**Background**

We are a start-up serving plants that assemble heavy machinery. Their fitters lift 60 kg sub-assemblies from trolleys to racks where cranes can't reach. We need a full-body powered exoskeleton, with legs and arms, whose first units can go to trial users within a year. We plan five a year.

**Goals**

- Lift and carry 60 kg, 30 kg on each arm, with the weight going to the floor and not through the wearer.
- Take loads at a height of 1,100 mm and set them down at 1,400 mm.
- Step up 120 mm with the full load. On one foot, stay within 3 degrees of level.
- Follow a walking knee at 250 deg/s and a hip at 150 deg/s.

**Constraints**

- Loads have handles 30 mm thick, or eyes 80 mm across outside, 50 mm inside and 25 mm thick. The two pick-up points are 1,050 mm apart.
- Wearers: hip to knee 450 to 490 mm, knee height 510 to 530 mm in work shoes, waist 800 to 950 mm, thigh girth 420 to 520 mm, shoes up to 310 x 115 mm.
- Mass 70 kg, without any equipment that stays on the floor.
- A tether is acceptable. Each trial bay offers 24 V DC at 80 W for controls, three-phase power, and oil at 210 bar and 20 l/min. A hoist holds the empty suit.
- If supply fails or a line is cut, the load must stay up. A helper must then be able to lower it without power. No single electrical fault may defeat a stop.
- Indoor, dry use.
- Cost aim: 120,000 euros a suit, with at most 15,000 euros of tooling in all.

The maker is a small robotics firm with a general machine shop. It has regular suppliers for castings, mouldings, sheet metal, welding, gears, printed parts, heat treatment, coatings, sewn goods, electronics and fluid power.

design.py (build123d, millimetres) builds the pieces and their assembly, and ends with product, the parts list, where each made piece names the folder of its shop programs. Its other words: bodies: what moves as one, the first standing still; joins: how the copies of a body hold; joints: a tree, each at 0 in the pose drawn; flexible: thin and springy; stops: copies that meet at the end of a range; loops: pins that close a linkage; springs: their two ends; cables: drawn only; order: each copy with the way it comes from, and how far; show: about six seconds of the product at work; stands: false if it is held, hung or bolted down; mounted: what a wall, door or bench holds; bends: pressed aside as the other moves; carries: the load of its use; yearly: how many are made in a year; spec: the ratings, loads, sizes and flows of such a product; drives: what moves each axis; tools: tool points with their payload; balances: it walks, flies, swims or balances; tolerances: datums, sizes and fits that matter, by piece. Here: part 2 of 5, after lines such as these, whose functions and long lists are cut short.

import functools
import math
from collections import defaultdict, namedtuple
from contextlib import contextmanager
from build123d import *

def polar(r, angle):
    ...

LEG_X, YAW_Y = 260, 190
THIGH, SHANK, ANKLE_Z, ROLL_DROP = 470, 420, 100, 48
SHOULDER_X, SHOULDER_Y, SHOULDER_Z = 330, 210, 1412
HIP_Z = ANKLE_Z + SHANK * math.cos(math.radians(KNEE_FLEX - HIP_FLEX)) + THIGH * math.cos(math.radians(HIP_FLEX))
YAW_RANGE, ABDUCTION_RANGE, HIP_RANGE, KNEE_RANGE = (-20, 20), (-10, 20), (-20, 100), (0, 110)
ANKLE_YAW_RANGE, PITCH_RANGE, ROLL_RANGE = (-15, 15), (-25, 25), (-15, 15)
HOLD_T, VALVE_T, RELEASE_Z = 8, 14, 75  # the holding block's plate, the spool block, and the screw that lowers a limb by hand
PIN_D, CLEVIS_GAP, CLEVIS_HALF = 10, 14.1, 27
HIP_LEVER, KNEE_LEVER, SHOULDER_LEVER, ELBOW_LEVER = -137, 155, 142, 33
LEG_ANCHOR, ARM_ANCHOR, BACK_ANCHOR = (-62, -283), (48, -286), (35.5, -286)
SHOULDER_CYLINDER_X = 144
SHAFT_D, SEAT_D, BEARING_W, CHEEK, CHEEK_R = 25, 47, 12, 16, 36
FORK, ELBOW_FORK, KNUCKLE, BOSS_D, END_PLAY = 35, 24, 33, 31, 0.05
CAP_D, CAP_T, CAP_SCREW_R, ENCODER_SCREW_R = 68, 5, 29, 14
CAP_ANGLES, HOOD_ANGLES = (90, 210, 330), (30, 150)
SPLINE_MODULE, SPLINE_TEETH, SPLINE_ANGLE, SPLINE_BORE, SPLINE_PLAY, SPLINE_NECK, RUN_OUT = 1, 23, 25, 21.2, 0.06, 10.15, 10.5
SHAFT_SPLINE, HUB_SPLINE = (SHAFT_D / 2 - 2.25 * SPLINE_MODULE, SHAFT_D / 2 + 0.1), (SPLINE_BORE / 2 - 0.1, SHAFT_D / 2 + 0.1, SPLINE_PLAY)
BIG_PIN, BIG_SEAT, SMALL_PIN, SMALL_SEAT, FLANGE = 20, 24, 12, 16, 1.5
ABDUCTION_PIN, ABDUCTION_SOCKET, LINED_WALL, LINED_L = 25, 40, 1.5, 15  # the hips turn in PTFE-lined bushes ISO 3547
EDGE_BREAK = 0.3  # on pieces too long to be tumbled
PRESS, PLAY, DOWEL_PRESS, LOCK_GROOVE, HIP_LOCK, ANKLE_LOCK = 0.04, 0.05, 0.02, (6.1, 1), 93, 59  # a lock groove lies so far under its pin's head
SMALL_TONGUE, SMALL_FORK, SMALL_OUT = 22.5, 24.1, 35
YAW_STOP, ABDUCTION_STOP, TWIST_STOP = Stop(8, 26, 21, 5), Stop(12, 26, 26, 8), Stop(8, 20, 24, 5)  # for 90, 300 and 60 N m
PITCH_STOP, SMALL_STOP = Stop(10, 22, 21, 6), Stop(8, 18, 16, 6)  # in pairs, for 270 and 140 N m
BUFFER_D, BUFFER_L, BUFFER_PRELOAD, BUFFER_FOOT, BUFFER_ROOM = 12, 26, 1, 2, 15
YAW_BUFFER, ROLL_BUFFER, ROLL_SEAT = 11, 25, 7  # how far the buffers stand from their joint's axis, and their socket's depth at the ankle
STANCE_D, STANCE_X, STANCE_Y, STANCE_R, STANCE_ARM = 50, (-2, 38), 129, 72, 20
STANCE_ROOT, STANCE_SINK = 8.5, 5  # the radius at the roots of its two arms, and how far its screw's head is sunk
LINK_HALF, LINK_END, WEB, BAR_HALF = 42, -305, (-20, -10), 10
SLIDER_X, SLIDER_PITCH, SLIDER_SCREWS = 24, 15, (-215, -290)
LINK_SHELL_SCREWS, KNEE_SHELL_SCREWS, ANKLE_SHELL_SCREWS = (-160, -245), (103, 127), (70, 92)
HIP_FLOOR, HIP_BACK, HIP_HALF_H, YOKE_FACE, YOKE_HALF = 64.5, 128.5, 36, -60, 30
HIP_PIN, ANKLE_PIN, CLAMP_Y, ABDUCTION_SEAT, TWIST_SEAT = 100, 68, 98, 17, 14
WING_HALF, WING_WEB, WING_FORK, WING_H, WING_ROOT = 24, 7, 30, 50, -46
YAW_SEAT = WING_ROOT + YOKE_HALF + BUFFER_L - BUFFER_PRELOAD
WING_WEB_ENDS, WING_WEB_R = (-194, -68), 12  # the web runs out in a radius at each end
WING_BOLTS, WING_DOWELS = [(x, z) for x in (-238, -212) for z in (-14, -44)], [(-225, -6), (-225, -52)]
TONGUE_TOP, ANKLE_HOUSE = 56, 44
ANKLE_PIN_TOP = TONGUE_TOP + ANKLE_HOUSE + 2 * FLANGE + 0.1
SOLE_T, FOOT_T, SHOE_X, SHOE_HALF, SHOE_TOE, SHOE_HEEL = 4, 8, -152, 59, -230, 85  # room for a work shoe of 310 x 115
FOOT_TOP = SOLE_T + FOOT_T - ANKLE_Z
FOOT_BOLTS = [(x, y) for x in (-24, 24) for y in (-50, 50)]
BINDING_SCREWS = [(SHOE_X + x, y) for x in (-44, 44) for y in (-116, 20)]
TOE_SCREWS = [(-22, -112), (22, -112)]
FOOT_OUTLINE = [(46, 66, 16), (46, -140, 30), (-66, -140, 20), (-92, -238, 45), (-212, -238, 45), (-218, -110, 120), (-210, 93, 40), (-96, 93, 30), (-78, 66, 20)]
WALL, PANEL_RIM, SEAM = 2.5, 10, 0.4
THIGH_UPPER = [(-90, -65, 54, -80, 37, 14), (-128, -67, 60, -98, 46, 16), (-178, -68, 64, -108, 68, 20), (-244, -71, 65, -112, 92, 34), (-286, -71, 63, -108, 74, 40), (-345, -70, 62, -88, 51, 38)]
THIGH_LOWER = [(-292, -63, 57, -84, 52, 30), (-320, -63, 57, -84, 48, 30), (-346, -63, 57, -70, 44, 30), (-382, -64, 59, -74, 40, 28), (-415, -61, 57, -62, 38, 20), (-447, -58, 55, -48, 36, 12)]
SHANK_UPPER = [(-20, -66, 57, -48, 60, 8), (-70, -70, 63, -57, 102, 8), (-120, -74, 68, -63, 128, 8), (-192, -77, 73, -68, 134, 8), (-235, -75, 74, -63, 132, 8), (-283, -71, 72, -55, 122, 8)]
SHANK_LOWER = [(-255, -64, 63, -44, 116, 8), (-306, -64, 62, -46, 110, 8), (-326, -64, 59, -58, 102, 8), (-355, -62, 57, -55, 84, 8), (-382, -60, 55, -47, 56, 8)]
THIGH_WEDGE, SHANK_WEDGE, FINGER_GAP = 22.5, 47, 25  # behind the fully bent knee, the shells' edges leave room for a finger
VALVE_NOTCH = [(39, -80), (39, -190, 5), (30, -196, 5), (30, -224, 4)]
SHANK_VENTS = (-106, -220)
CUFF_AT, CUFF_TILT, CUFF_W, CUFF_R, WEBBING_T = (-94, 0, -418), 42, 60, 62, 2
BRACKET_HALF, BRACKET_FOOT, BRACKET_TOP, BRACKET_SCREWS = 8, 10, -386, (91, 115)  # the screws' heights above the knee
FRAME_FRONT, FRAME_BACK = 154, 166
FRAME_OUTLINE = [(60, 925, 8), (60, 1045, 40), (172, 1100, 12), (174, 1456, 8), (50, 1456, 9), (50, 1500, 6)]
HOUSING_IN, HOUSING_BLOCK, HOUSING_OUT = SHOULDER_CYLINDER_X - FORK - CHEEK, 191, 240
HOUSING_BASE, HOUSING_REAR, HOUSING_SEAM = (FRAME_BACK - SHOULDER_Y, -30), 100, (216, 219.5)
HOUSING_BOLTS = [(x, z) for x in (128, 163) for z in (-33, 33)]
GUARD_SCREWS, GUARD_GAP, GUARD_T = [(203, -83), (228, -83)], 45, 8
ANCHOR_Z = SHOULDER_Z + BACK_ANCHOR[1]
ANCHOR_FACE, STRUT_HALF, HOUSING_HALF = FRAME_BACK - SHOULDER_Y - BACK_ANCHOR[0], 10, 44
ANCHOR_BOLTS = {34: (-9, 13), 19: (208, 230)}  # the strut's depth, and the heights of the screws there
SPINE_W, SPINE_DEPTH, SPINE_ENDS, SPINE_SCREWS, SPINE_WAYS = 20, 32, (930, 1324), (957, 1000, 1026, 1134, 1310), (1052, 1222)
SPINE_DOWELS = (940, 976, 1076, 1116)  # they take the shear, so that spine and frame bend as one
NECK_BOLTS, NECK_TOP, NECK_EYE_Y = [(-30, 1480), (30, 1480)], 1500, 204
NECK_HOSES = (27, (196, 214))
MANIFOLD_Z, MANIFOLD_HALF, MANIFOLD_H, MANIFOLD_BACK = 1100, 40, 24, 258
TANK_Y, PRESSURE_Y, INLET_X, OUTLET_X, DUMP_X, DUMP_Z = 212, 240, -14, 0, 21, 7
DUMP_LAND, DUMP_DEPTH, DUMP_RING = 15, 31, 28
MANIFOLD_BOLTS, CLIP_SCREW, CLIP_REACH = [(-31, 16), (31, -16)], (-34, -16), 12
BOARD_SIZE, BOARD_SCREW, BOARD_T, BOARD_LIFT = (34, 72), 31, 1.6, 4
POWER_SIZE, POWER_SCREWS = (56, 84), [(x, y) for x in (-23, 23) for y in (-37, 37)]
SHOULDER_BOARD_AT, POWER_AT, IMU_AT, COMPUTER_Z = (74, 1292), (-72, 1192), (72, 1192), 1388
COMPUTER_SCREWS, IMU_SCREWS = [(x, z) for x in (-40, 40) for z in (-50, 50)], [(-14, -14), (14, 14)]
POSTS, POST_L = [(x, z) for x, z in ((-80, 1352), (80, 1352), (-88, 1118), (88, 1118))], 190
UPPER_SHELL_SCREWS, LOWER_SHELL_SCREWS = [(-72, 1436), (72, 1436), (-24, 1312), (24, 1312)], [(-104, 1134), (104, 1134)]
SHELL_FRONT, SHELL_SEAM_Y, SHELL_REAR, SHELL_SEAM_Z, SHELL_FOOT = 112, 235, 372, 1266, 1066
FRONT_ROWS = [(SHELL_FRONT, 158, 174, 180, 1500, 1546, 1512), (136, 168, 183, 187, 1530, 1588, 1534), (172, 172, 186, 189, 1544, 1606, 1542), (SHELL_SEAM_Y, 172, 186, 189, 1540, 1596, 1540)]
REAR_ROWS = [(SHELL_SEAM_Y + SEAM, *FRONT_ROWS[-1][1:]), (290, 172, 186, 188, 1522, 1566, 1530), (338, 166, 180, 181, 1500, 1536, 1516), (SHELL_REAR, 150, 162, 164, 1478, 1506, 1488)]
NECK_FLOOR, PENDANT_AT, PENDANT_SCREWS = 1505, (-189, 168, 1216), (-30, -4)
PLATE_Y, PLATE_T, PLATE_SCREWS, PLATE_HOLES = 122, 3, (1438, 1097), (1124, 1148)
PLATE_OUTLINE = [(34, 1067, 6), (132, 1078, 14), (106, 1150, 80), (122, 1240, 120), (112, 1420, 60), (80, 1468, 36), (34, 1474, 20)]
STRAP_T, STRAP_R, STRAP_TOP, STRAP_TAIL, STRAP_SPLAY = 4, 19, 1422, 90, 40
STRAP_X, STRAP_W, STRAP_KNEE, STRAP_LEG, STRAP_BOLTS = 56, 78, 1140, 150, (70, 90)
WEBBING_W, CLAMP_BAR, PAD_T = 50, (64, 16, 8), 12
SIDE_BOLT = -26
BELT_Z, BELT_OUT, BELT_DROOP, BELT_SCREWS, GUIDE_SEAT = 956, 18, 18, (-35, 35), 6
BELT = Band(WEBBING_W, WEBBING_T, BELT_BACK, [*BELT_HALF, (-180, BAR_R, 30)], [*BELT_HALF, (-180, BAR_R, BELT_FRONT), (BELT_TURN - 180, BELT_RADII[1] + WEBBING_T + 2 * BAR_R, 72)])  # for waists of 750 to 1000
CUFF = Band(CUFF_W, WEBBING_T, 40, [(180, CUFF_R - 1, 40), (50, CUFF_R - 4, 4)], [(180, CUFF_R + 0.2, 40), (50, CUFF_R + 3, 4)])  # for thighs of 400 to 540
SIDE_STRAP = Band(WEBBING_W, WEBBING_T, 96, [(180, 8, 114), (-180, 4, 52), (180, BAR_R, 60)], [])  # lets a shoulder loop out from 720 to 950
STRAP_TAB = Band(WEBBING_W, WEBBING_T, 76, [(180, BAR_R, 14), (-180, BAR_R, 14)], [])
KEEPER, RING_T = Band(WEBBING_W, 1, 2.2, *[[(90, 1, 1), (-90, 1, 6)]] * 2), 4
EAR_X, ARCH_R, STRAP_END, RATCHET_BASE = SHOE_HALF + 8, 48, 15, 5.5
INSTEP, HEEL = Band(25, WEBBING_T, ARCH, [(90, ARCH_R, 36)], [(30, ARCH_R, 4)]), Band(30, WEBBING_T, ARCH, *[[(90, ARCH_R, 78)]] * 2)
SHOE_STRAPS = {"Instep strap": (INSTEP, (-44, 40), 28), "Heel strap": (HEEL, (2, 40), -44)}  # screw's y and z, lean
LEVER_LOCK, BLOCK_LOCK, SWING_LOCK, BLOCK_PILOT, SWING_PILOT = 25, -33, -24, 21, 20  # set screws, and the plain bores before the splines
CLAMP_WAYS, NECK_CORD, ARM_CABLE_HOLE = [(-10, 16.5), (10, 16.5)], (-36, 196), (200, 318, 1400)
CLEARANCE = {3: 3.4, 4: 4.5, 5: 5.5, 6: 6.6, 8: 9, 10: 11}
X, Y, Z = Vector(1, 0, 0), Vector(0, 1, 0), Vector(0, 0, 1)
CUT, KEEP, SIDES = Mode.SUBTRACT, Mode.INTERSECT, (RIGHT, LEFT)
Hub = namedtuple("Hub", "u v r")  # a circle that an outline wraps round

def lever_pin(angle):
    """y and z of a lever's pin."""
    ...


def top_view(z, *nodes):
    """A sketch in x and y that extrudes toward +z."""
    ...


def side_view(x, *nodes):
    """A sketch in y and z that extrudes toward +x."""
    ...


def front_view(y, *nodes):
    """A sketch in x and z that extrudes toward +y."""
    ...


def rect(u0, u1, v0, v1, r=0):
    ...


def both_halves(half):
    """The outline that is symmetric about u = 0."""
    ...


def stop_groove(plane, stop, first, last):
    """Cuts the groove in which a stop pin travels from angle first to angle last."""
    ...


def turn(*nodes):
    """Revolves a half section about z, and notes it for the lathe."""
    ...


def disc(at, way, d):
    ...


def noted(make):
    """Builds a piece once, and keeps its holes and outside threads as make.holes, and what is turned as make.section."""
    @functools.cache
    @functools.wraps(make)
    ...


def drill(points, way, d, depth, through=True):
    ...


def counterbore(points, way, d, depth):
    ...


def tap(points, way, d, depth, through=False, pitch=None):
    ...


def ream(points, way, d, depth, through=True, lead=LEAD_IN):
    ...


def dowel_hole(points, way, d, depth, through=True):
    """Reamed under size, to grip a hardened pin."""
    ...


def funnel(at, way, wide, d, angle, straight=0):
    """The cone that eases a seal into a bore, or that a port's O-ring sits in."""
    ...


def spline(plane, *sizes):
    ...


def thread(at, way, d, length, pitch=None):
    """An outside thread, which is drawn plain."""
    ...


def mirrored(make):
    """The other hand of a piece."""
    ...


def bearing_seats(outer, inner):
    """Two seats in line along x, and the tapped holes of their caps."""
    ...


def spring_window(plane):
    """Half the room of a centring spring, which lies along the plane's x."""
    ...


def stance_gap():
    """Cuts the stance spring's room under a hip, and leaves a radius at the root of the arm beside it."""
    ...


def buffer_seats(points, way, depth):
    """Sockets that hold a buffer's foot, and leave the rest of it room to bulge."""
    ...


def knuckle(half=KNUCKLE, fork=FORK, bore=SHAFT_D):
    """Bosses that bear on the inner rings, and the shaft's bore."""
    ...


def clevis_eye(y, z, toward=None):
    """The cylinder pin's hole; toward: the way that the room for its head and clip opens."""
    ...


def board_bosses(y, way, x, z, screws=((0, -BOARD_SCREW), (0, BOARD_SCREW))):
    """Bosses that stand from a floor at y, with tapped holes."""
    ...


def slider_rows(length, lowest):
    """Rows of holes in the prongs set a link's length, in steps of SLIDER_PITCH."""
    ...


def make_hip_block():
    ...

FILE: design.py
@noted
def make_hip_block_right():
    return mirrored(make_hip_block)


@noted
def make_hip_yoke():
    tongue = WING_FORK - FLANGE - 0.1
    with BuildPart() as part:
        extrude(top_view(0, *both_halves([(YOKE_HALF, YOKE_FACE), (YOKE_HALF, 26, 4)])), tongue, both=True)
        extrude(side_view(0, (YOKE_FACE, HIP_HALF_H), (-40, HIP_HALF_H), (-40, 0), (-30, 0), (-30, -tongue), (-40, -tongue, 6.5), (-40, -HIP_HALF_H), (YOKE_FACE, -HIP_HALF_H)), YOKE_HALF, both=True)
        # The stance spring bears on an arm on the inner side
        near, far, high, low = STANCE_Y - YAW_Y - STANCE_D / 2, STANCE_Y - YAW_Y + STANCE_D / 2, STANCE_D / 2 - STANCE_R - 1, -STANCE_D / 2 - STANCE_R
        extrude(side_view(-YOKE_HALF, (YOKE_FACE, -30), (-40, -30), (-40, -54, 11), (far, -66, 11), (far, low, 24), (near, low, 24), (near, high, 20), (YOKE_FACE, high, 4.5)), YOKE_HALF + STANCE_X[0] + STANCE_ROOT)
        stance_gap()
        for middle in (0, 180):
            stop_groove(Plane.XY.offset(tongue), YAW_STOP, middle + YAW_RANGE[0], middle + YAW_RANGE[1])
        spring_window(Plane((0, YOKE_FACE, 0), X, -Y))
        ream([(0, 0, tongue)], -Z, BIG_PIN + 2 * LINED_WALL, 2 * tongue)
        ream([(0, YOKE_FACE, 0)], Y, ABDUCTION_PIN, ABDUCTION_SOCKET, through=False)
        dowel_hole([(0, YOKE_FACE, -ABDUCTION_STOP.r)], Y, ABDUCTION_STOP.d, ABDUCTION_SEAT, through=False)
        tap([(YOKE_HALF, YOKE_FACE + ABDUCTION_SOCKET / 2, 0)], -X, 6, YOKE_HALF - 10, through=True)
    return part.part


@noted
def make_hip_yoke_right():
    return mirrored(make_hip_yoke)


@noted
def make_pelvis_wing():
    """The origin is on the hip's upright axis; x points outward."""
    root = SPINE_W / 2 + 0.5 - LEG_X
    with BuildPart() as part:
        extrude(front_view(0, (root, -59, 4), (-200, -59, 40), (-95, -86, 12), (-56, -WING_H, 12), (30, -WING_H), (30, WING_H), (-62, WING_H, 12), (-118, 12, 30), (-200, 2, 40), (root, 2, 4)), WING_HALF, both=True)
        extrude(top_view(0, (root - 5, WING_HALF), (root - 5, -WING_HALF), Hub(0, 0, WING_HALF)), 90, both=True, mode=KEEP)
        extrude(front_view(0, *rect(WING_ROOT, 50, -WING_FORK, WING_FORK, 7)), 40, both=True, mode=CUT)
        for s in SIDES:
            extrude(top_view(0, *rect(*WING_WEB_ENDS, s * WING_WEB, s * 2 * WING_HALF, WING_WEB_R)), 90, both=True, mode=CUT)
        drill([(x, -WING_WEB, z) for x in (-120, -103) for z in (-6, -48)], Y, 6.6, 2 * WING_WEB)
        drill([(x, -WING_HALF, z) for x, z in WING_BOLTS], Y, CLEARANCE[8], 2 * WING_HALF)
        ream([(0, 0, WING_H)], -Z, BIG_PIN, 2 * WING_H)
        ream([(x, -WING_HALF, z) for x, z in WING_DOWELS], Y, 8, 2 * WING_HALF, lead=0)
        dowel_hole([(-YAW_STOP.r, 0, WING_H)], -Z, YAW_STOP.d, WING_H - WING_FORK)
        tap([(WING_HALF, 0, WING_H - HIP_LOCK)], -X, 6, 16, through=True)
        buffer_seats([(WING_ROOT, s * YAW_BUFFER, 0) for s in SIDES], -X, YAW_SEAT)
    return part.part


@noted
def make_ankle_slider():
    """The origin is the ankle's centre."""
    foot, top = TONGUE_TOP + FLANGE, SHANK + SLIDER_SCREWS[0] + 40
    head = foot + ANKLE_HOUSE
    with BuildPart() as part:
        extrude(side_view(0, *both_halves([(34, foot, 2), (34, foot + 16, 8), (19, head, 3), (BAR_HALF, head, 6.5), (BAR_HALF, top, 4)])), KNUCKLE, both=True)
        extrude(front_view(0, *rect(-17.5, 17.5, head, top + 20, 3.5)), 40, both=True, mode=CUT)
        below = Plane((0, 0, foot), X, -Z)
        spring_window(below)
        stop_groove(below, TWIST_STOP, 270 + ANKLE_YAW_RANGE[0], 270 + ANKLE_YAW_RANGE[1])
        ream([(0, 0, foot)], Z, BIG_SEAT, ANKLE_HOUSE)
        slider_rows(SHANK, 0)
        drill([(KNUCKLE, s * 22, foot + 17) for s in SIDES], -X, 12, 2 * KNUCKLE)  # under the shell
        for s in SIDES:
            tap([(s * KNUCKLE, 0, at) for at in ANKLE_SHELL_SCREWS], X * -s, 4, 10)
    return part.part


@noted
def make_ankle_tongue():
    with BuildPart() as part:
        extrude(side_view(0, Hub(0, 0, 22), *both_halves([(22, 32, 6.5), (29, 32), (29, 33)])), SMALL_TONGUE, both=True)
        extrude(top_view(32, *rect(-28, 28, -34, 34, 14)), TONGUE_TOP - 32)
        spring_window(Plane((0, 0, TONGUE_TOP), -X, Z))
        for s in SIDES:
            stop_groove(Plane((s * SMALL_TONGUE, 0, 0), Y * s, X * s), PITCH_STOP, 90 + PITCH_RANGE[0], 90 + PITCH_RANGE[1])
        ream([(SMALL_TONGUE, 0, 0)], -X, SMALL_SEAT, 2 * SMALL_TONGUE)
        ream([(0, 0, TONGUE_TOP)], -Z, BIG_PIN, 23, through=False)
        dowel_hole([(0, TWIST_STOP.r, TONGUE_TOP)], -Z, TWIST_STOP.d, TWIST_SEAT, through=False)
        tap([(28, 0, ANKLE_PIN_TOP - ANKLE_LOCK)], -X, 6, 20, through=True)
    return part.part


@noted
def make_ankle_fork():
    """The origin is on the pitch axis; the roll axis lies below."""
    with BuildPart() as part:
        extrude(front_view(0, (SMALL_OUT, 32), (-SMALL_OUT, 32), (-SMALL_OUT, -ROLL_DROP, 2), (-17, -ROLL_DROP, 4.5), Hub(0, -ROLL_DROP - 1, 16), (17, -ROLL_DROP, 4.5), (SMALL_OUT, -ROLL_DROP, 2)), SMALL_TONGUE, both=True)
        extrude(side_view(0, Hub(0, 0, SMALL_TONGUE), Hub(0, PITCH_STOP.r, 10), Hub(0, 0, SMALL_TONGUE), (-SMALL_TONGUE, -80), (SMALL_TONGUE, -80)), 40, both=True, mode=KEEP)
        extrude(front_view(0, *rect(-SMALL_FORK, SMALL_FORK, -25, 40)), 30, both=True, mode=CUT)
        for s in SIDES:
            stop_groove(Plane((0, s * SMALL_TONGUE, -ROLL_DROP), X * -s, Y * s), SMALL_STOP, 90 + ROLL_RANGE[0], 90 + ROLL_RANGE[1])
        dowel_hole([(SMALL_OUT, 0, PITCH_STOP.r)], -X, PITCH_STOP.d, 2 * SMALL_OUT)
        ream([(SMALL_OUT, 0, 0)], -X, SMALL_PIN, 2 * SMALL_OUT)
        ream([(0, -SMALL_TONGUE, -ROLL_DROP)], Y, SMALL_SEAT, 2 * SMALL_TONGUE)
    return part.part


@noted
def make_foot_block():
    """The origin is on the roll axis."""
    floor, deck = FOOT_TOP + ROLL_DROP, ROLL_SEAT - BUFFER_L + BUFFER_PRELOAD
    with BuildPart() as part:
        extrude(top_view(floor, *rect(-SMALL_OUT, SMALL_OUT, -60, 60, 10)), 8)
        extrude(front_view(0, *rect(-SMALL_OUT, SMALL_OUT, floor, deck)), SMALL_OUT, both=True)
        extrude(top_view(floor, *rect(-16, 16, -28, 28, 7)), deck - floor - 5, mode=CUT)
        for s in SIDES:
            extrude(front_view(s * SMALL_FORK, Hub(0, 0, 23), (-SMALL_OUT, deck), (SMALL_OUT, deck)), s * (SMALL_OUT - SMALL_FORK))
        dowel_hole([(0, -SMALL_OUT, SMALL_STOP.r)], Y, SMALL_STOP.d, 2 * SMALL_OUT)
        ream([(0, -SMALL_OUT, 0)], Y, SMALL_PIN, 2 * SMALL_OUT)
        buffer_seats([(s * ROLL_BUFFER, 0, deck) for s in SIDES], -Z, ROLL_SEAT)
        drill([(x, y, floor + 8) for x, y in FOOT_BOLTS], -Z, CLEARANCE[6], 8)
    return part.part


@noted
def make_foot_plate():
    """Turned over, it serves the other foot."""
    with BuildPart() as part:
        extrude(top_view(0, *FOOT_OUTLINE), FOOT_T)
        windows = [(SHOE_X + x - 19, SHOE_X + x + 19, *ends) for x in (-25, 25) for ends in ((-214, -128), (-104, 8))]
        for window in (*windows, (-16, 16, -38, 38), (-56, 34, -102, -70)):
            extrude(top_view(0, *rect(*window, 12)), FOOT_T, mode=CUT)
        chamfer(part.faces().filter_by(Axis.Z).edges(), EDGE_BREAK)
        tap([(x, y, FOOT_T) for x, y in FOOT_BOLTS], -Z, 6, FOOT_T, through=True)
        tap([(x, y, FOOT_T) for x, y in BINDING_SCREWS + TOE_SCREWS], -Z, 4, FOOT_T, through=True)
    return part.part


@noted
def make_sole():
    with BuildPart() as part:
        extrude(top_view(0, *FOOT_OUTLINE), SOLE_T)
    return part.part


@noted
def make_shoe_binding():
    """A tray with two toe hoops, strap ears and a heel loop; the origin lies under the wearer's ankle. With the instep strap open, the toe goes under the hoops and the heel drops in."""
    plan = lambda z, rim: top_view(z, *both_halves([(SHOE_HALF - 5 + rim, SHOE_TOE - rim, 38 + rim), (SHOE_HALF + rim, -150, 200), (SHOE_HALF + rim, 24, 100), (SHOE_HALF - 9 + rim, SHOE_HEEL + rim, 36 + rim)]))
    with BuildPart() as part:
        extrude(plan(0, 5), 56)
        extrude(plan(3, 0), 56, mode=CUT)
        extrude(side_view(0, (-250, 12), (-76, 12, 16), (-62, 52, 8), (100, 52), (100, 70), (-250, 70)), 70, both=True, mode=CUT)
        extrude(side_view(0, (18, 12, 6), (100, 12), (100, 36), (28, 36, 6)), 70, both=True, mode=CUT)
        for y, half, high in ((-184, SHOE_HALF - 1, 68), (-132, SHOE_HALF + 0.5, 84)):
            extrude(front_view(y, *both_halves([(half + 4, 10), (half + 3, high * 0.66, 30), (24, high + 4, 30)])) - front_view(y, *both_halves([(half, 9), (half - 1, high * 0.66 - 2, 26), (23, high, 26)])), 9, dir=Y)
        for s in SIDES:
            for _, at, _ in SHOE_STRAPS.values():
                extrude(disc((s * EAR_X, *at), X * -s, 18), 4)
                drill([(s * EAR_X, *at)], X * -s, 6, EAR_X - SHOE_HALF)
        drill([(x - SHOE_X, y, 3) for x, y in BINDING_SCREWS], -Z, CLEARANCE[4], 3)
    return part.part


@noted
def make_toe_cover():
    """An arched blue cap in front of the ankle; the origin lies on the foot plate."""
    arch = lambda y, half, high, drop: front_view(y, *both_halves([(half, -drop), (half, high * 0.62, 10), (half * 0.42, high, 34)]))
    rows = [(-140, 40, 34), (-126, 50, 48), (-96, 54, 60), (-64, 54, 64)]
    with BuildPart() as part:
        loft([arch(y, half, high, 0) for y, half, high in rows], ruled=True)
        loft([arch(y + dy, half - 3, high - 3, 1) for (y, half, high), dy in zip(rows, (3, 1, 0, 1))], ruled=True, mode=CUT)
        for x, y in TOE_SCREWS:
            extrude(disc((x, y, 0), Z, 14), 49)
        counterbore([(x, y, 60) for x, y in TOE_SCREWS], -Z, 8.5, 55)
        drill([(x, y, 5) for x, y in TOE_SCREWS], -Z, CLEARANCE[4], 5)
    return part.part


# ================================================================ leg shells, drawn for the left leg
def leg_skin(rows, inset=0, past=0):
    """The sections of a shell and its panel together; inset gives the room inside."""
    faces = []
    for k, (z, inner, outer, front, rear, bevel) in enumerate(rows):
        z += past * ((k == 0) - (k == len(rows) - 1))
        x0, x1, y0, y1 = inner - PANEL_RIM + inset, outer - inset, front + inset * 1.1, rear - inset * 1.25
        faces.append(top_view(z, (x0, y0 + 5, 7 - inset), (-4, y0 - 1, 60), (x1 - bevel, y0 + 1, 6), (x1, y0 + 1 + bevel * 1.3, 8), (x1, y1 - 22, 20), (x1 - 24, y1, 16), (x0, y1, 9 - inset)))
    return faces


def leg_shell(rows, panel, seat, screws, boss=14):
    """The blue shell or the red inner panel, with bosses that stand on the link at x = seat."""
    s = -1 if panel else 1
    parting = [(inner + s * SEAM / 2, z) for z, inner, *_ in rows]
    parting = [(parting[0][0], parting[0][1] + 5), *parting, (parting[-1][0], parting[-1][1] - 5)]
    loft(leg_skin(rows), ruled=True)
    loft(leg_skin(rows, WALL, 0.5), ruled=True, mode=CUT)
    extrude(front_view(0, *parting, (-s * 120, parting[-1][1]), (-s * 120, parting[0][1])), 200, both=True, mode=CUT)
    mid_wall = Solid.make_loft([f.outer_wire() for f in leg_skin(rows, WALL / 2)], ruled=True)
    add([Solid.extrude(disc((s * seat, 0, z), X * s, boss), X * s * 70) & mid_wall for z in screws])
    counterbore([(s * 100, 0, z) for z in screws], X * -s, 8.5, 100 - seat - 4)
    drill([(s * (seat + 4), 0, z) for z in screws], X * -s, CLEARANCE[4], 4)


def knee_room(z, up, wedge, gap=0):
    """Clears the knee's cheeks, and the wedge behind them that closes as the knee bends."""
    extrude(side_view(0, Hub(0, z, CHEEK_R + 3)), 120, both=True, mode=CUT)
    (y, rise), apex = polar(300, 90 - wedge), gap / math.sin(math.radians(wedge))
    extrude(side_view(0, (0, z), *[(0, z + up * apex)] * bool(gap), (y, z + up * (rise + apex)), (300, z)), 120, both=True, mode=CUT)


def thigh_upper(panel):
    with BuildPart() as part:
        leg_shell(THIGH_UPPER, panel, LINK_HALF, LINK_SHELL_SCREWS)
        if not panel:
            extrude(front_view(-45, *both_halves(VALVE_NOTCH)), -90, mode=CUT)
            extrude(front_view(-45, *rect(-90, 0, VALVE_NOTCH[-1][1], -80)), -90, mode=CUT)
            extrude(front_view(0, (-70, -346), (10, -326, 30), (70, -296), (70, -360), (-70, -360)), 140, both=True, mode=CUT)
    return part.part


@noted
def make_thigh_cheek():
    """The shell's front beside the valve. It laps under the panel and comes off with it, so that the shell slides out past the valve."""
    solid = lambda inset, past: Solid.make_loft([f.outer_wire() for f in leg_skin(THIGH_UPPER, inset, past)], ruled=True)
    foot, parting = VALVE_NOTCH[-1][1] + SEAM, [(inner + SEAM / 2, z) for z, inner, *_ in THIGH_UPPER]
    notch = [(-x, *rest) for x, *rest in VALVE_NOTCH[:-1]] + [(-VALVE_NOTCH[-1][0], foot)]
    strip = [(x + dx, z) for dx, rows in ((-4.5, parting), (10, parting[::-1])) for x, z in rows]
    lap = (solid(WALL - 0.02, 0.3) - solid(2 * WALL, 1)) & Solid.extrude(front_view(-60, *strip), Y * -70) & Solid.extrude(top_view(foot + 8, *rect(-90, 0, -130, 0)), Z * (-108 - foot))
    with BuildPart() as part:
        add(solid(0, 0) - solid(WALL, 0.5))
        extrude(front_view(0, *parting, (-120, parting[-1][1]), (-120, parting[0][1])), 200, both=True, mode=CUT)
        extrude(front_view(-45, *notch, (-90, foot), (-90, notch[0][1])), -90, mode=KEEP)
        add(lap)
    return part.part


@noted
def make_thigh_cheek_right():
    return mirrored(make_thigh_cheek)


def thigh_lower(panel):
    with BuildPart() as part:
        leg_shell(THIGH_LOWER, panel, KNUCKLE + BRACKET_FOOT * panel, [z - THIGH for z in KNEE_SHELL_SCREWS], 13)
        extrude(front_view(0, (-80, -316), (-50, -316), (20, -296), (30, -290), (-80, -290)), 140, both=True, mode=CUT)  # it slides in the upper shell through all five lengths
        knee_room(-THIGH, 1, THIGH_WEDGE)
        extrude(side_view(0, *rect(30, 60, -410, -376)), 120, both=True, mode=CUT)  # blunts the rear wall's edge
        if panel:  # the strap's bracket passes
            extrude(side_view(-50, *rect(-BRACKET_HALF - 1, BRACKET_HALF + 1, -THIGH, BRACKET_TOP + 2, 1)), -40, mode=CUT)
    return part.part


@noted
def make_cuff_bracket():
    """It leads the thigh strap's pull into the knee slider; the strap runs through its slot, where a sunk screw keeps it from creeping round."""
    at = lambda along, out: tuple(c + u + v for c, u, v in zip(CUFF_AT[::2], polar(along, 90 + CUFF_TILT), polar(out, 180 + CUFF_TILT)))
    face, top, half = -KNUCKLE - BRACKET_FOOT, KNEE_SHELL_SCREWS[1] - THIGH + 7, CUFF_W / 2
    with BuildPart() as part:
        extrude(front_view(0, (-KNUCKLE, top), (face, top), (face, BRACKET_TOP, 2.2), (-112, BRACKET_TOP, 4), (*at(half + 7, 11), 5), (*at(-half - 7, 11), 5), (*at(-half - 7, -7), 5), (-55, -403, 6.5), (-KNUCKLE, -403)), BRACKET_HALF, both=True)
        extrude(front_view(0, Hub(*at(half, 2.3), 2.3), Hub(*at(-half, 2.3), 2.3)), BRACKET_HALF, both=True, mode=CUT)
        extrude(front_view(0, Hub(-75, -406, 9)), BRACKET_HALF, both=True, mode=CUT)
        drill([(face, 0, z - THIGH) for z in BRACKET_SCREWS], X, CLEARANCE[6], BRACKET_FOOT)
        tap([(face, 0, z - THIGH) for z in KNEE_SHELL_SCREWS], X, 4, BRACKET_FOOT, through=True)
        x, z = at(0, 11)
        inward = (Vector(CUFF_AT) - (x, 0, z)).normalized()
        drill([(x, 0, z)], inward, 8, 7)
        tap([CUFF_AT], inward, 4, 14, through=True)
    return part.part


def cuff_seat():
    return Pos(*CUFF_AT) * Rot(0, -CUFF_TILT, 0) * Rot(0, 0, 90)


def shank_upper(panel):
    with BuildPart() as part:
        leg_shell(SHANK_UPPER, panel, LINK_HALF, LINK_SHELL_SCREWS)
        knee_room(0, -1, SHANK_WEDGE, FINGER_GAP)
        if not panel:
            extrude(side_view(40, *rect(-6, 40, -62, -24, 6)), 40, mode=CUT)  # the encoder's lead passes
            extrude(front_view(100, Hub(0, LEG_ANCHOR[1] + RELEASE_Z + 4, 8)), 50, mode=CUT)  # a key reaches the lowering screw
            for z in SHANK_VENTS:
                extrude(front_view(-50, (8, z), (54, z + 1.5), (54, z - 3.5), (8, z - 1.5)), -30, mode=CUT)
            extrude(front_view(0, (-75, -284), (20, -274, 30), (80, -262), (80, -300), (-75, -300)), 150, both=True, mode=CUT)
    return part.part


def shank_lower(panel):
    with BuildPart() as part:
        leg_shell(SHANK_LOWER, panel, KNUCKLE, [z - SHANK for z in ANKLE_SHELL_SCREWS])
        if not panel:  # an ear over the ankle's pin
            z, _, outer, *_ = SHANK_LOWER[-1]
            extrude(side_view(outer - 4, (-30, z + 4), (30, z + 4), Hub(0, -SHANK, 18)), 3.5)
    return part.part


@noted
def make_upper_thigh_shell():
    return thigh_upper(False)


@noted
def make_upper_thigh_panel():
    return thigh_upper(True)


@noted
def make_lower_thigh_shell():
    return thigh_lower(False)


@noted
def make_lower_thigh_panel():
    return thigh_lower(True)


@noted
def make_upper_shank_shell():
    return shank_upper(False)


@noted
def make_upper_shank_panel():
    return shank_upper(True)


@noted
def make_lower_shank_shell():
    return shank_lower(False)


@noted
def make_lower_shank_panel():
    return shank_lower(True)


@noted
def make_upper_thigh_shell_right():
    return mirrored(make_upper_thigh_shell)


@noted
def make_upper_thigh_panel_right():
    return mirrored(make_upper_thigh_panel)


@noted
def make_lower_thigh_shell_right():
    return mirrored(make_lower_thigh_shell)


@noted
def make_lower_thigh_panel_right():
    return mirrored(make_lower_thigh_panel)


@noted
def make_upper_shank_shell_right():
    return mirrored(make_upper_shank_shell)


@noted
def make_upper_shank_panel_right():
    return mirrored(make_upper_shank_panel)


@noted
def make_lower_shank_shell_right():
    return mirrored(make_lower_shank_shell)


@noted
def make_lower_shank_panel_right():
    return mirrored(make_lower_shank_panel)


def cap_bosses(outside):
    """Two bosses that stand on a bearing cap."""
    seat, places = FORK + CHEEK + CAP_T, [polar(CAP_SCREW_R, a) for a in HOOD_ANGLES]
    for y, z in places:
        extrude(disc((seat, y, z), X, 12), outside - seat)
    counterbore([(110, y, z) for y, z in places], -X, 8.5, 110 - seat - 4)
    drill([(seat + 4, y, z) for y, z in places], -X, CLEARANCE[4], 4)


@noted
def make_hip_hood():
    face = lambda x, inset, foot: side_view(x, *both_halves([(42 - inset, foot), (44 - inset, 42 - inset, 20 - inset)]))
    with BuildPart() as part:
        loft([face(FORK + 0.5, 0, -48), face(61, 0, -48), face(66, 2, -44), face(68, 6, -40)], ruled=True)
        loft([face(FORK, WALL, -60), face(61, WALL, -60), face(65, 5, -60)], ruled=True, mode=CUT)
        cap_bosses(66)
        extrude(side_view(60, Hub(0, 0, 19)), 10, mode=CUT)
    return part.part


@noted
def make_knee_guard():
    """A blister over the knee's encoder; rows of z, half the depth, rim x and crown x."""
    rows = [(52, 16, 62, 70), (38, 36, 62, 81), (0, 46, 62, 87), (-55, 46, 63, 93), (-120, 40, 69, 93), (-178, 27, 73, 90), (-192, 16, 74, 82)]
    face = lambda z, half, rim, crown: top_view(z, (rim, -half), (crown, -half * 0.7, 4), (crown, half * 0.7, 4), (rim, half))
    with BuildPart() as part:
        loft([face(*row) for row in rows], ruled=True)
        loft([face(z + dz, half - WALL, rim - 1, crown - WALL) for (z, half, rim, crown), dz in zip(rows, (-3, -1, 0, 0, 0, 1, 3))], ruled=True, mode=CUT)
        cap_bosses(83)
    return part.part


# ================================================================ back
@noted
def make_back_frame():
    t = FRAME_BACK - FRAME_FRONT
    rear = lambda points: [(x, FRAME_BACK, z) for x, z in points]
    with BuildPart() as part:
        extrude(front_view(FRAME_FRONT, *both_halves(FRAME_OUTLINE)), t)
        for x0, x1, z0, z1 in ((-28, 28, 1146, 1296), (-28, 28, 1348, 1420), (112, 158, 1186, 1318), (-158, -112, 1186, 1318), (40, 104, 1132, 1164), (58, 104, 1368, 1422), (-104, -58, 1368, 1422)):
            extrude(front_view(FRAME_FRONT, *rect(x0, x1, z0, z1, 11)), t, mode=CUT)
        boards = [(s * SHOULDER_BOARD_AT[0], SHOULDER_BOARD_AT[1], (22, 44), [(0, -BOARD_SCREW), (0, BOARD_SCREW)]) for s in SIDES] + [(*POWER_AT, (35, 49), POWER_SCREWS)]
        for x, z, (across, high), screws in boards:
            extrude(front_view(FRAME_BACK, *rect(x - across, x + across, z - high, z + high, 5)), -BOARD_LIFT, mode=CUT)
            board_bosses(FRAME_BACK - BOARD_LIFT, Y, x, z, screws)
        bolts = [(LEG_X + x, HIP_Z + z) for x, z in WING_BOLTS] + [(x, SHOULDER_Z + z) for x, z in HOUSING_BOLTS] + [(SHOULDER_CYLINDER_X, ANCHOR_Z + z) for row in ANCHOR_BOLTS.values() for z in row]
        tap(rear((s * x, z) for s in SIDES for x, z in bolts), -Y, 8, t, through=True)
        ream(rear([(s * (LEG_X + x), HIP_Z + z) for s in SIDES for x, z in WING_DOWELS] + [(0, z) for z in SPINE_DOWELS]), -Y, 8 - DOWEL_PRESS, t, lead=0)
        sixes = [(x, MANIFOLD_Z + z) for x, z in MANIFOLD_BOLTS] + [(0, z) for z in PLATE_SCREWS + SPINE_SCREWS] + POSTS + [(x, BELT_Z) for x in BELT_SCREWS]
        tap(rear(sixes), -Y, 6, t, through=True)
        fours = [(x, COMPUTER_Z + z) for x, z in COMPUTER_SCREWS] + UPPER_SHELL_SCREWS + LOWER_SHELL_SCREWS
        tap(rear(fours), -Y, 4, t, through=True)
        tap(rear((IMU_AT[0] + x, IMU_AT[1] + z) for x, z in IMU_SCREWS), -Y, 3, 8)
        drill(rear(NECK_BOLTS), -Y, CLEARANCE[8], t)
        drill(rear((s * x, z) for s in SIDES for x, z in strap_bolts()), -Y, CLEARANCE[6], t)
    return part.part

@noted
def make_shoulder_housing():
    """The origin is where the shoulder axis crosses the suit's middle."""
    front, deck = HOUSING_BASE
    with BuildPart() as part:
        extrude(side_view(HOUSING_BLOCK, (front, 46, 10), (42, 46, 34), (HOUSING_REAR, -52, 30), (HOUSING_REAR, -104, 6), (front, -104, 14)), HOUSING_OUT - HOUSING_BLOCK)
        cheek, rise = HOUSING_IN + CHEEK, deck + 11
        extrude(top_view(0, (HOUSING_IN, front), (HOUSING_BLOCK + 1, front), (HOUSING_BLOCK + 1, rise), (HOUSING_BLOCK, rise), (HOUSING_BLOCK, deck, 10.5), (cheek, deck, 10.5), (cheek, rise), (HOUSING_IN, rise)), HOUSING_HALF, both=True)
        extrude(side_view(HOUSING_IN, Hub(0, 0, CHEEK_R), (rise, HOUSING_HALF), (rise, -HOUSING_HALF)), CHEEK)
        extrude(side_view(HOUSING_OUT, (-39, -40, 9), (-39, -99, 10), (82, -99, 9), (82, -40, 9), (40, 32, 7), (40, -40, 20)), -45, mode=CUT)
        extrude(front_view(0, *rect(HOUSING_BLOCK + 5, HOUSING_OUT - CHEEK - 2, -34, 36, 11)), HOUSING_REAR, mode=CUT)
        extrude(front_view(front, *rect(*HOUSING_SEAM, -110, 50)), 1, mode=CUT)
        bearing_seats(HOUSING_OUT, HOUSING_IN)
        drill([(x, front, z) for x, z in HOUSING_BOLTS], Y, CLEARANCE[8], deck - front)
        tap([(x, HOUSING_REAR, z) for x, z in GUARD_SCREWS], -Y, 6, 13.5)
    return part.part


@noted
def make_shoulder_housing_right():
    return mirrored(make_shoulder_housing)


@noted
def make_shoulder_guard():
    """The black bar behind the shoulder, which fends off what the wearer backs into."""
    with BuildPart() as part:
        extrude(top_view(0, (HOUSING_BLOCK + 2, -104, 4), (SHOULDER_X + 10, -104, 6), (SHOULDER_X + 10, -62, 6), (HOUSING_BLOCK + 2, -62, 4)), GUARD_T)
        drill([(x, z, GUARD_T) for x, z in GUARD_SCREWS], -Z, CLEARANCE[6], GUARD_T)
    return part.part


@noted
def make_guard_spacer():
    """It sets the guard behind the sweep of the swing's actuator"""
    with BuildPart() as part:
        turn(*rect(CLEARANCE[6] / 2, 8, -GUARD_GAP, 0))
    return part.part


@noted
def make_shoulder_lever():
    y, z = lever_pin(SHOULDER_LEVER)
    with BuildPart() as part:
        extrude(side_view(0, Hub(0, 0, 23), (23, 12, 11), Hub(y, z, 14), (-8, 28, 20)), KNUCKLE, both=True)
        extrude(top_view(0, *rect(-CLEVIS_GAP, CLEVIS_GAP, -16.5, 80, 6.5)), 70, both=True, mode=CUT)
        knuckle(bore=SPLINE_BORE)
        clevis_eye(y, z, (20, 20))
        tap([(s * LEVER_LOCK, 23, 0) for s in SIDES], -Y, 6, 14, through=True)
        extrude(spline(Plane.YZ, *HUB_SPLINE), FORK, both=True, mode=CUT)
    return part.part


@noted
def make_cylinder_anchor():
    """The origin is the pin of a shoulder cylinder. A strut runs up to the shoulder housing, and takes the cylinder's pull off the frame."""
    face, top, (deep, shallow) = ANCHOR_FACE, -BACK_ANCHOR[1] - HOUSING_HALF, ANCHOR_BOLTS
    with BuildPart() as part:
        extrude(side_view(0, Hub(0, 0, 14), (face + deep, 17, 11), (face + deep, 176, 12), (face + shallow, 194, 12), (face + shallow, top), (face, top), (face, -22), (face + deep, -22, 20)), CLEVIS_HALF, both=True)
        extrude(front_view(0, *both_halves([(CLEVIS_HALF + 1, -30), (CLEVIS_HALF + 1, 44), (STRUT_HALF, 44), (STRUT_HALF, top + 1)])), 90, both=True, mode=KEEP)
        extrude(top_view(0, *rect(-CLEVIS_GAP, CLEVIS_GAP, face + deep, 30)), 60, both=True, mode=CUT)
        extrude(side_view(0, *rect(face + 6, face + deep - 6, 52, 172, 7)), STRUT_HALF, both=True, mode=CUT)
        for s in SIDES:
            extrude(side_view(s * STRUT_HALF, *rect(face + 5, face + 25, -17, 39, 7)), s * 20, mode=CUT)
        clevis_eye(0, 0)
        for depth, row in ANCHOR_BOLTS.items():
            drill([(0, face, z) for z in row], Y, CLEARANCE[8], depth)
    return part.part


@noted
def make_spine():
    """A flat bar on edge behind the frame, which carries the load's moment down to the pelvis; cables cross it through two holes."""
    with BuildPart() as part:
        extrude(front_view(FRAME_BACK, *rect(-SPINE_W / 2, SPINE_W / 2, *SPINE_ENDS)), SPINE_DEPTH)
        drill([(0, FRAME_BACK, z) for z in SPINE_SCREWS], Y, CLEARANCE[6], SPINE_DEPTH)
        drill([(0, FRAME_BACK, z) for z in SPINE_DOWELS], Y, 8, 14, through=False)  # reamed to the foot, through the frame
        drill([(SPINE_W / 2, FRAME_BACK + SPINE_DEPTH / 2, z) for z in SPINE_WAYS], -X, 13, SPINE_W)
    return part.part


@noted
def make_neck_block():
    x, rows = NECK_HOSES
    with BuildPart() as part:
        extrude(top_view(NECK_TOP, *both_halves([(42, FRAME_BACK), (42, 230, 8)])), -32)
        tap([(0, NECK_EYE_Y, NECK_TOP)], -Z, 12, 24)  # lifting eye DIN 580 M12
        tap([(u, FRAME_BACK, z) for u, z in NECK_BOLTS], Y, 8, 17)
        for s in SIDES:  # the hoses are laid in from the side, and the shell closes the slots
            for y in rows:
                extrude(top_view(NECK_TOP, Hub(s * x, y, 5.5), Hub(s * 60, y, 5.5)), -32, mode=CUT)
    return part.part


@noted
def make_manifold():
    """A pressure and a tank gallery run across, each with a banjo at both ends; z = 0 is their height. It straddles the spine."""
    with BuildPart() as part:
        extrude(front_view(FRAME_BACK, *rect(-MANIFOLD_HALF, MANIFOLD_HALF, -MANIFOLD_H, MANIFOLD_H, 3)), MANIFOLD_BACK - FRAME_BACK)
        extrude(front_view(FRAME_BACK, *rect(-24, 24, -30, 30)), SPINE_DEPTH + 1, mode=CUT)
        drill([(MANIFOLD_HALF, y, 0) for y in (TANK_Y, PRESSURE_Y)], -X, 8, 2 * MANIFOLD_HALF)
        for s in SIDES:
            tap([(s * MANIFOLD_HALF, y, 0) for y in (TANK_Y, PRESSURE_Y)], X * -s, 10, 8.5, pitch=1)
        for at, way in (((INLET_X, PRESSURE_Y, -MANIFOLD_H), Z), ((OUTLET_X, TANK_Y, -MANIFOLD_H), Z), ((0, PRESSURE_Y, MANIFOLD_H), -Z)):
            tap([at], way, 16, 13, pitch=1.5)  # ports ISO 6149-1 M16 x 1.5, each with the cone for its stud's O-ring
            funnel(at, way, 17.8, 16, 15)
            drill([at], way, 8, MANIFOLD_H, through=False)
        # Cartridge cavity ISO 7789-18-01: pressure stands at its side, tank at its end, and the nose's O-ring seals in the reamed land between them
        mouth = Vector(DUMP_X, MANIFOLD_BACK, DUMP_Z)
        tap([mouth], -Y, 18, 12.5, pitch=1.5)
        funnel(mouth, -Y, 19.8, 18, 15)
        drill([mouth], -Y, 16.5, 22.5, through=False)
        ream([mouth], -Y, DUMP_LAND, DUMP_DEPTH + 0.5, through=False, lead=0)
        funnel(mouth - Y * 22.5, -Y, 16.5, DUMP_LAND, 20)
        drill([mouth], -Y, 12, MANIFOLD_BACK - TANK_Y + 3, through=False)
        tap([(CLIP_SCREW[0], MANIFOLD_BACK, CLIP_SCREW[1])], -Y, 4, 8)
        drill([(x, MANIFOLD_BACK, z) for x, z in MANIFOLD_BOLTS], -Y, CLEARANCE[6] + 1.4, MANIFOLD_BACK - FRAME_BACK)
    return part.part


@noted
def make_cover_post():
    with BuildPart() as part:
        turn((0, -11), (2.3, -11), (3, -10.3), (3, -2), (2.2, -2), (2.2, 0), (6, 0), (6, POST_L - 0.5), (5.5, POST_L), (0, POST_L))
        thread((0, 0, -11), Z, 6, 9)
        tap([(0, 0, POST_L)], -Z, 4, 10)
    return part.part


def pack_section(y, foot, waist, chest, brow, peak, neck, inset=0, drop=0):
    """The back's outline seen from the front: two peaks, and a saddle between them."""
    return front_view(y, *both_halves([(foot - inset, SHELL_FOOT - drop), (waist - inset, 1150, 200), (chest - inset, 1300, 300), (chest - 3 - inset, 1430, 160), (chest - 19 - inset, brow - inset / 2, 50),
                                       (chest - 65, peak - inset * 1.6, 6), (78, (peak + neck) / 2 - 8 - inset * 1.2, 30), (46 + inset, neck - inset * 1.1, 3), (44 + inset, min(NECK_FLOOR, neck - 7) - inset, 2)]))


def recess(grow=0):
    """The hollow in which the harness plate lies."""
    faces = [front_view(y + grow, *both_halves([(low + grow, SHELL_FOOT - 9), (low + grow, 1330, 200), (high + grow, 1444 + grow / 2, 50), (top + grow / 2, z + grow, 30)]))
             for y, low, high, top, z in ((SHELL_FRONT - 4, 176, 146, 104, 1484), (FRAME_FRONT - WALL, 134, 122, 88, 1479))]
    return Solid.make_loft([f.outer_wire() for f in faces], ruled=True)


def pack_half(upper):
    z0, z1 = (SHELL_SEAM_Z + SEAM, 1700) if upper else (1000, SHELL_SEAM_Z)
    extrude(top_view(z0, *rect(-250, 250, 50, 450)), z1 - z0, mode=KEEP)


def front_shell(upper):
    rows = [(y + dy, *rest) for (y, *rest), dy in zip(FRONT_ROWS, (WALL, 1, 0, 1))]
    room = Solid.make_loft([pack_section(*row, WALL + 0.5, 1).outer_wire() for row in rows], ruled=True)
    with BuildPart() as part:
        loft([pack_section(*row) for row in FRONT_ROWS], ruled=True)
        add(room.cut(recess(WALL)), mode=CUT)
        add(recess(), mode=CUT)
        pack_half(upper)
        drill([(x, FRAME_FRONT, z) for x, z in (UPPER_SHELL_SCREWS if upper else LOWER_SHELL_SCREWS)], -Y, CLEARANCE[4], WALL)
        x, z = strap_bolts()[not upper]
        drill([(0, FRAME_FRONT, PLATE_SCREWS[not upper]), (x, FRAME_FRONT, z), (-x, FRAME_FRONT, z)], -Y, 18, WALL)
        if upper:
            extrude(side_view(0, *rect(FRAME_BACK - 2, 260, SHOULDER_Z - 46, SHOULDER_Z + 46, 3)), 200, both=True, mode=CUT)
            extrude(top_view(NECK_TOP - 4, *rect(-41, 41, 180, 260, 6)), 20, mode=CUT)
            counterbore([(x, FRAME_FRONT, z) for x, z in NECK_BOLTS], -Y, 16, 10)
        else:  # a pad for the pendant, webbed to the floor of the hollow
            x, y, z = PENDANT_AT
            extrude(side_view(x, *rect(y - 10, y + 10, z - 40, z + 6, 2)), 10)
            extrude(side_view(x + 6, *rect(FRAME_FRONT - WALL, y, z - 40, z + 6)), 4)
            extrude(front_view(FRAME_FRONT - WALL, *rect(x + 6, -133, z - 46, z + 12)), WALL)
            drill([(x, y, z + at) for at in PENDANT_SCREWS], X, CLEARANCE[4], 14)
    return part.part


def rear_cover(upper):
    rows = [(y + dy, *rest) for (y, *rest), dy in zip(REAR_ROWS, (-1, 0, -1, -WALL))]
    posts = [(x, z) for x, z in POSTS if (z > SHELL_SEAM_Z) == upper]
    with BuildPart() as part:
        loft([pack_section(*row) for row in REAR_ROWS], ruled=True)
        loft([pack_section(*row, WALL + 0.5, 1) for row in rows], ruled=True, mode=CUT)
        pack_half(upper)
        for x, z in posts:
            extrude(disc((x, FRAME_BACK + POST_L, z), Y, 16), SHELL_REAR - FRAME_BACK - POST_L)
        counterbore([(x, SHELL_REAR, z) for x, z in posts], -Y, 8.5, SHELL_REAR - FRAME_BACK - POST_L - 4)
        drill([(x, FRAME_BACK + POST_L + 4, z) for x, z in posts], -Y, CLEARANCE[4], 4)
        if upper:
            x, y, z = ARM_CABLE_HOLE  # open to the seam, so that the cover comes off the arms' cables
            extrude(side_view(0, Hub(y, z, 4), Hub(SHELL_SEAM_Y - 5, z, 4)), x, both=True, mode=CUT)
        else:  # a key reaches the shoulders' lowering screws
            drill([(s * SHOULDER_CYLINDER_X, SHELL_REAR, ANCHOR_Z + RELEASE_Z) for s in SIDES], -Y, 16, WALL + 1)
        for k in range(5):  # vents
            z = (1385 if upper else 1155) + 14 * k
            extrude(front_view(SHELL_REAR, Hub(-50, z, 2.5), Hub(50, z, 2.5)), -5, mode=CUT)
    return part.part


@noted
def make_upper_back_shell():
    return front_shell(True)


@noted
def make_lower_back_shell():
    return front_shell(False)


@noted
def make_upper_rear_cover():
    return rear_cover(True)


@noted
def make_lower_rear_cover():
    return rear_cover(False)


@noted
def make_name_plate():
    with BuildPart() as part:
        extrude(top_view(0, *rect(-52, 52, -29, 29, 2)), 3)
    return part.part


def board(size, screws):
    with BuildPart() as part:
        extrude(top_view(0, *rect(-size[0] / 2, size[0] / 2, -size[1] / 2, size[1] / 2, 2)), BOARD_T)
        drill([(x, y, BOARD_T) for x, y in screws], -Z, 3.2, BOARD_T)
    return part.part


@noted
def make_joint_board():
    return board(BOARD_SIZE, [(0, -BOARD_SCREW), (0, BOARD_SCREW)])


@noted
def make_power_board():
    return board(POWER_SIZE, POWER_SCREWS)


# ================================================================ harness and straps
@noted
def make_harness_plate():
    """Drawn flat: y is the height above the floor."""
    with BuildPart() as part:
        extrude(top_view(0, *both_halves(PLATE_OUTLINE)), PLATE_T)
        for s in SIDES:  # under the pads
            extrude(top_view(0, *rect(s * 66 - 27, s * 66 + 27, 1165, 1310, 16)), PLATE_T, mode=CUT)
        chamfer(part.faces().filter_by(Axis.Z).edges(), EDGE_BREAK)
        drill([(0, z, PLATE_T) for z in PLATE_HOLES], -Z, 8.5, PLATE_T)
        drill([(0, z, PLATE_T) for z in PLATE_SCREWS], -Z, CLEARANCE[6], PLATE_T)
        drill([(s * x, z, PLATE_T) for s in SIDES for x, z in strap_bolts()], -Z, CLEARANCE[6], PLATE_T)
    return part.part


@noted
def make_plate_spacer():
    with BuildPart() as part:
        turn(*rect(CLEARANCE[6] / 2, 8, PLATE_Y + PLATE_T - FRAME_FRONT, 0))
    return part.part


def strap_foot():
    """The lower end of the shoulder strap's front run: y points along the strap, away from the run."""
    dx, dz = polar(STRAP_LEG, STRAP_SPLAY - 90)
    return Pos(STRAP_X + dx, STRAP_KNEE + dz) * Rot(0, 0, STRAP_SPLAY + 180)


def strap_ends():
    return Pos(STRAP_X, STRAP_TOP), strap_foot()


def strap_bolts():
    """Screws from behind the frame draw a clamp bar onto each strap's end, so that no pull bends the plate."""
    return [tuple((end * Pos(0, -reach)).position)[:2] for end, reach in zip(strap_ends(), STRAP_BOLTS)]


def strap_run(width=STRAP_W, extra=0):
    """The front run's outline, with the upper end longer by extra."""
    half, lean = width / 2, width / 2 * math.tan(math.radians(STRAP_SPLAY / 2))
    foot = [tuple((strap_foot() * Pos(x, 0)).position)[:2] for x in (half, -half)]
    return [(STRAP_X + half, STRAP_TOP + extra), (STRAP_X - half, STRAP_TOP + extra), (STRAP_X - half, STRAP_KNEE - lean, 130 + half), *foot, (STRAP_X + half, STRAP_KNEE + lean, 130 - half)]


@noted
def make_shoulder_strap():
    """Padded webbing: the run lies on z = 0, and its upper end turns back to the plate. A buckle and a side strap close the loop."""
    far, top = -2 * STRAP_R, strap_ends()[0]
    with BuildPart() as part:
        extrude(top_view(0, *strap_run()), STRAP_T)
        revolve(top * top_view(0, *rect(-STRAP_W / 2, STRAP_W / 2, 0, STRAP_T)).rotate(Axis.X, 90), Axis((STRAP_X, STRAP_TOP, -STRAP_R), -X), 180)
        extrude(top * top_view(far, *rect(-STRAP_W / 2, STRAP_W / 2, -STRAP_TAIL, 0)), -STRAP_T)
        drill([(*strap_bolts()[0], far)], -Z, CLEARANCE[6], STRAP_T)
    return part.part


@noted
def make_shoulder_strap_right():
    return mirrored(make_shoulder_strap)


@noted
def make_strap_pad():
    with BuildPart() as part:
        extrude(top_view(0, *both_halves([(30, -27, 16), (40, 0, 20), (34, 25, 10)])), WEBBING_T)
    return part.part


@noted
def make_strap_facing():
    """The webbing on a padded strap; turned over, it serves the other side."""
    with BuildPart() as part:
        extrude(top_view(0, *strap_run(WEBBING_W)), WEBBING_T)
    return part.part


@noted
def make_strap_sleeve():
    with BuildPart() as part:
        extrude(top_view(0, *rect(-33, 33, -24, 24, 3)), WEBBING_T)
    return part.part


@noted
def make_back_pad():
    """Spacer fabric, as high as the clamp bars; turned over, it serves the other side."""
    with BuildPart() as part:
        extrude(top_view(0, (20, 1142, 8), (104, 1142, 8), (120, 1240, 120), (111, 1424, 6), (97, 1424, 6), (97, 1328, 4), (20, 1328, 8)), PAD_T)
    return part.part


@noted
def make_clamp_bar():
    length, width, t = CLAMP_BAR
    with BuildPart() as part:
        extrude(side_view(0, *rect(-width / 2, width / 2, 0, t, 1)), length / 2, both=True)
        tap([(0, 0, 0)], Z, 6, t, through=True)
    return part.part


def belt_seat():
    """The middle of the belt's back, from the frame's face at BELT_Z; the empty belt droops."""
    return Pos(0, -BELT_OUT, 0) * Rot(90 + BELT_DROOP, 0, 0)


@noted
def make_belt_guide():
    """The belt runs through its slot, and covers the two screws; a third, sunk one keeps the belt centred."""
    at = lambda up, out: tuple((belt_seat() * Pos(0, up, out)).position)[1:]
    half = WEBBING_W / 2
    (_, low), (_, high) = foot, head = at(-half - 6, 8), at(half + 9, 8)
    with BuildPart() as part:
        extrude(side_view(0, (0, low), (0, high), (*head, 4), (*foot, 4)), 50, both=True)
        extrude(side_view(0, *(at(*corner) for corner in rect(-half - 1, half + 1, 0, WEBBING_T + 1))), 50, both=True, mode=CUT)
        mouth, seat = (Vector(0, *at(0, out)) for out in (8, 0))
        drill([mouth], (seat - mouth).normalized(), 16, 7)
        drill([seat], (seat - mouth).normalized(), 6, 9, through=False)
        counterbore([(x, -40, 0) for x in BELT_SCREWS], Y, 13, 40 - GUIDE_SEAT)
        counterbore([(s * (LEG_X + x), 0, HIP_Z + z - BELT_Z) for s in SIDES for x, z in WING_BOLTS], -Y, 10, 1.5)  # room for the tips of the wings' screws
        drill([(x, -GUIDE_SEAT, 0) for x in BELT_SCREWS], Y, CLEARANCE[6], GUIDE_SEAT)
    return part.part


def band(sizes, end_holes=()):
    """Webbing with a flat middle on z = 0; its ends curl up or down through the bends. end_holes: the sides on which it is screwed to the binding."""
    width, t, flat, ahead, behind = sizes
    extrude(top_view(0, *rect(-flat / 2, flat / 2, -width / 2, width / 2)), t)
    section = side_view(0, *rect(-width / 2, width / 2, 0, t))
    for s, bends in zip(SIDES, (behind, ahead)):
        end = Rot(0, 0, 90 - 90 * s) * Pos(flat / 2, 0, 0)
        for angle, radius, straight in bends:
            pivot = end * Pos(0, 0, radius + t if angle > 0 else -radius)
            revolve(end * section, Axis(pivot.position, (pivot * Pos(0, -angle, 0)).position - pivot.position), abs(angle))
            end = pivot * Rot(0, -angle, 0) * pivot.inverse() * end
            extrude(end * section, straight)
            end *= Pos(straight, 0, 0)
        if s in end_holes:
            drill([(end * Pos(-STRAP_END, 0, 0)).position], X * -s, CLEARANCE[5], t)


@noted
def make_thigh_strap():
    """Its ends lap by 150, and close with hook-and-loop tape, which is left out"""
    with BuildPart() as part:
        band(CUFF)
        drill([(0, 0, 0)], Z, CLEARANCE[4], WEBBING_T)
    return part.part


@noted
def make_instep_strap():
    """It carries the ratchet buckle, and opens from the ladder strap."""
    with BuildPart() as part:
        band(INSTEP, [1])
        drill([(0, 0, 0)], Z, CLEARANCE[4], WEBBING_T)
    return part.part


@noted
def make_heel_strap():
    """It lies behind the ankle; the instep strap draws the foot back against it."""
    with BuildPart() as part:
        band(HEEL, SIDES)
    return part.part


@noted
def make_ring_keeper():
    with BuildPart() as part:
        band(KEEPER)
    return part.part


@noted
def make_waist_belt():
    """The short end is sewn back round one bar of the buckle; the long one is drawn through its adjuster."""
    with BuildPart() as part:
        band(BELT)
        drill([(0, 0, 0)], Z, CLEARANCE[5], WEBBING_T)
    return part.part


@noted
def make_side_strap():
    """From its clamp bar to the adjuster of a shoulder strap's buckle; its slack lies folded behind that strap."""
    with BuildPart() as part:
        band(SIDE_STRAP)
        drill([(SIDE_BOLT, 0, 0)], Z, CLEARANCE[6], WEBBING_T)
    return part.part


@noted
def make_strap_tab():
    """Sewn behind a shoulder strap's lower end, and back round the buckle's bar."""
    with BuildPart() as part:
        band(STRAP_TAB)
    return part.part
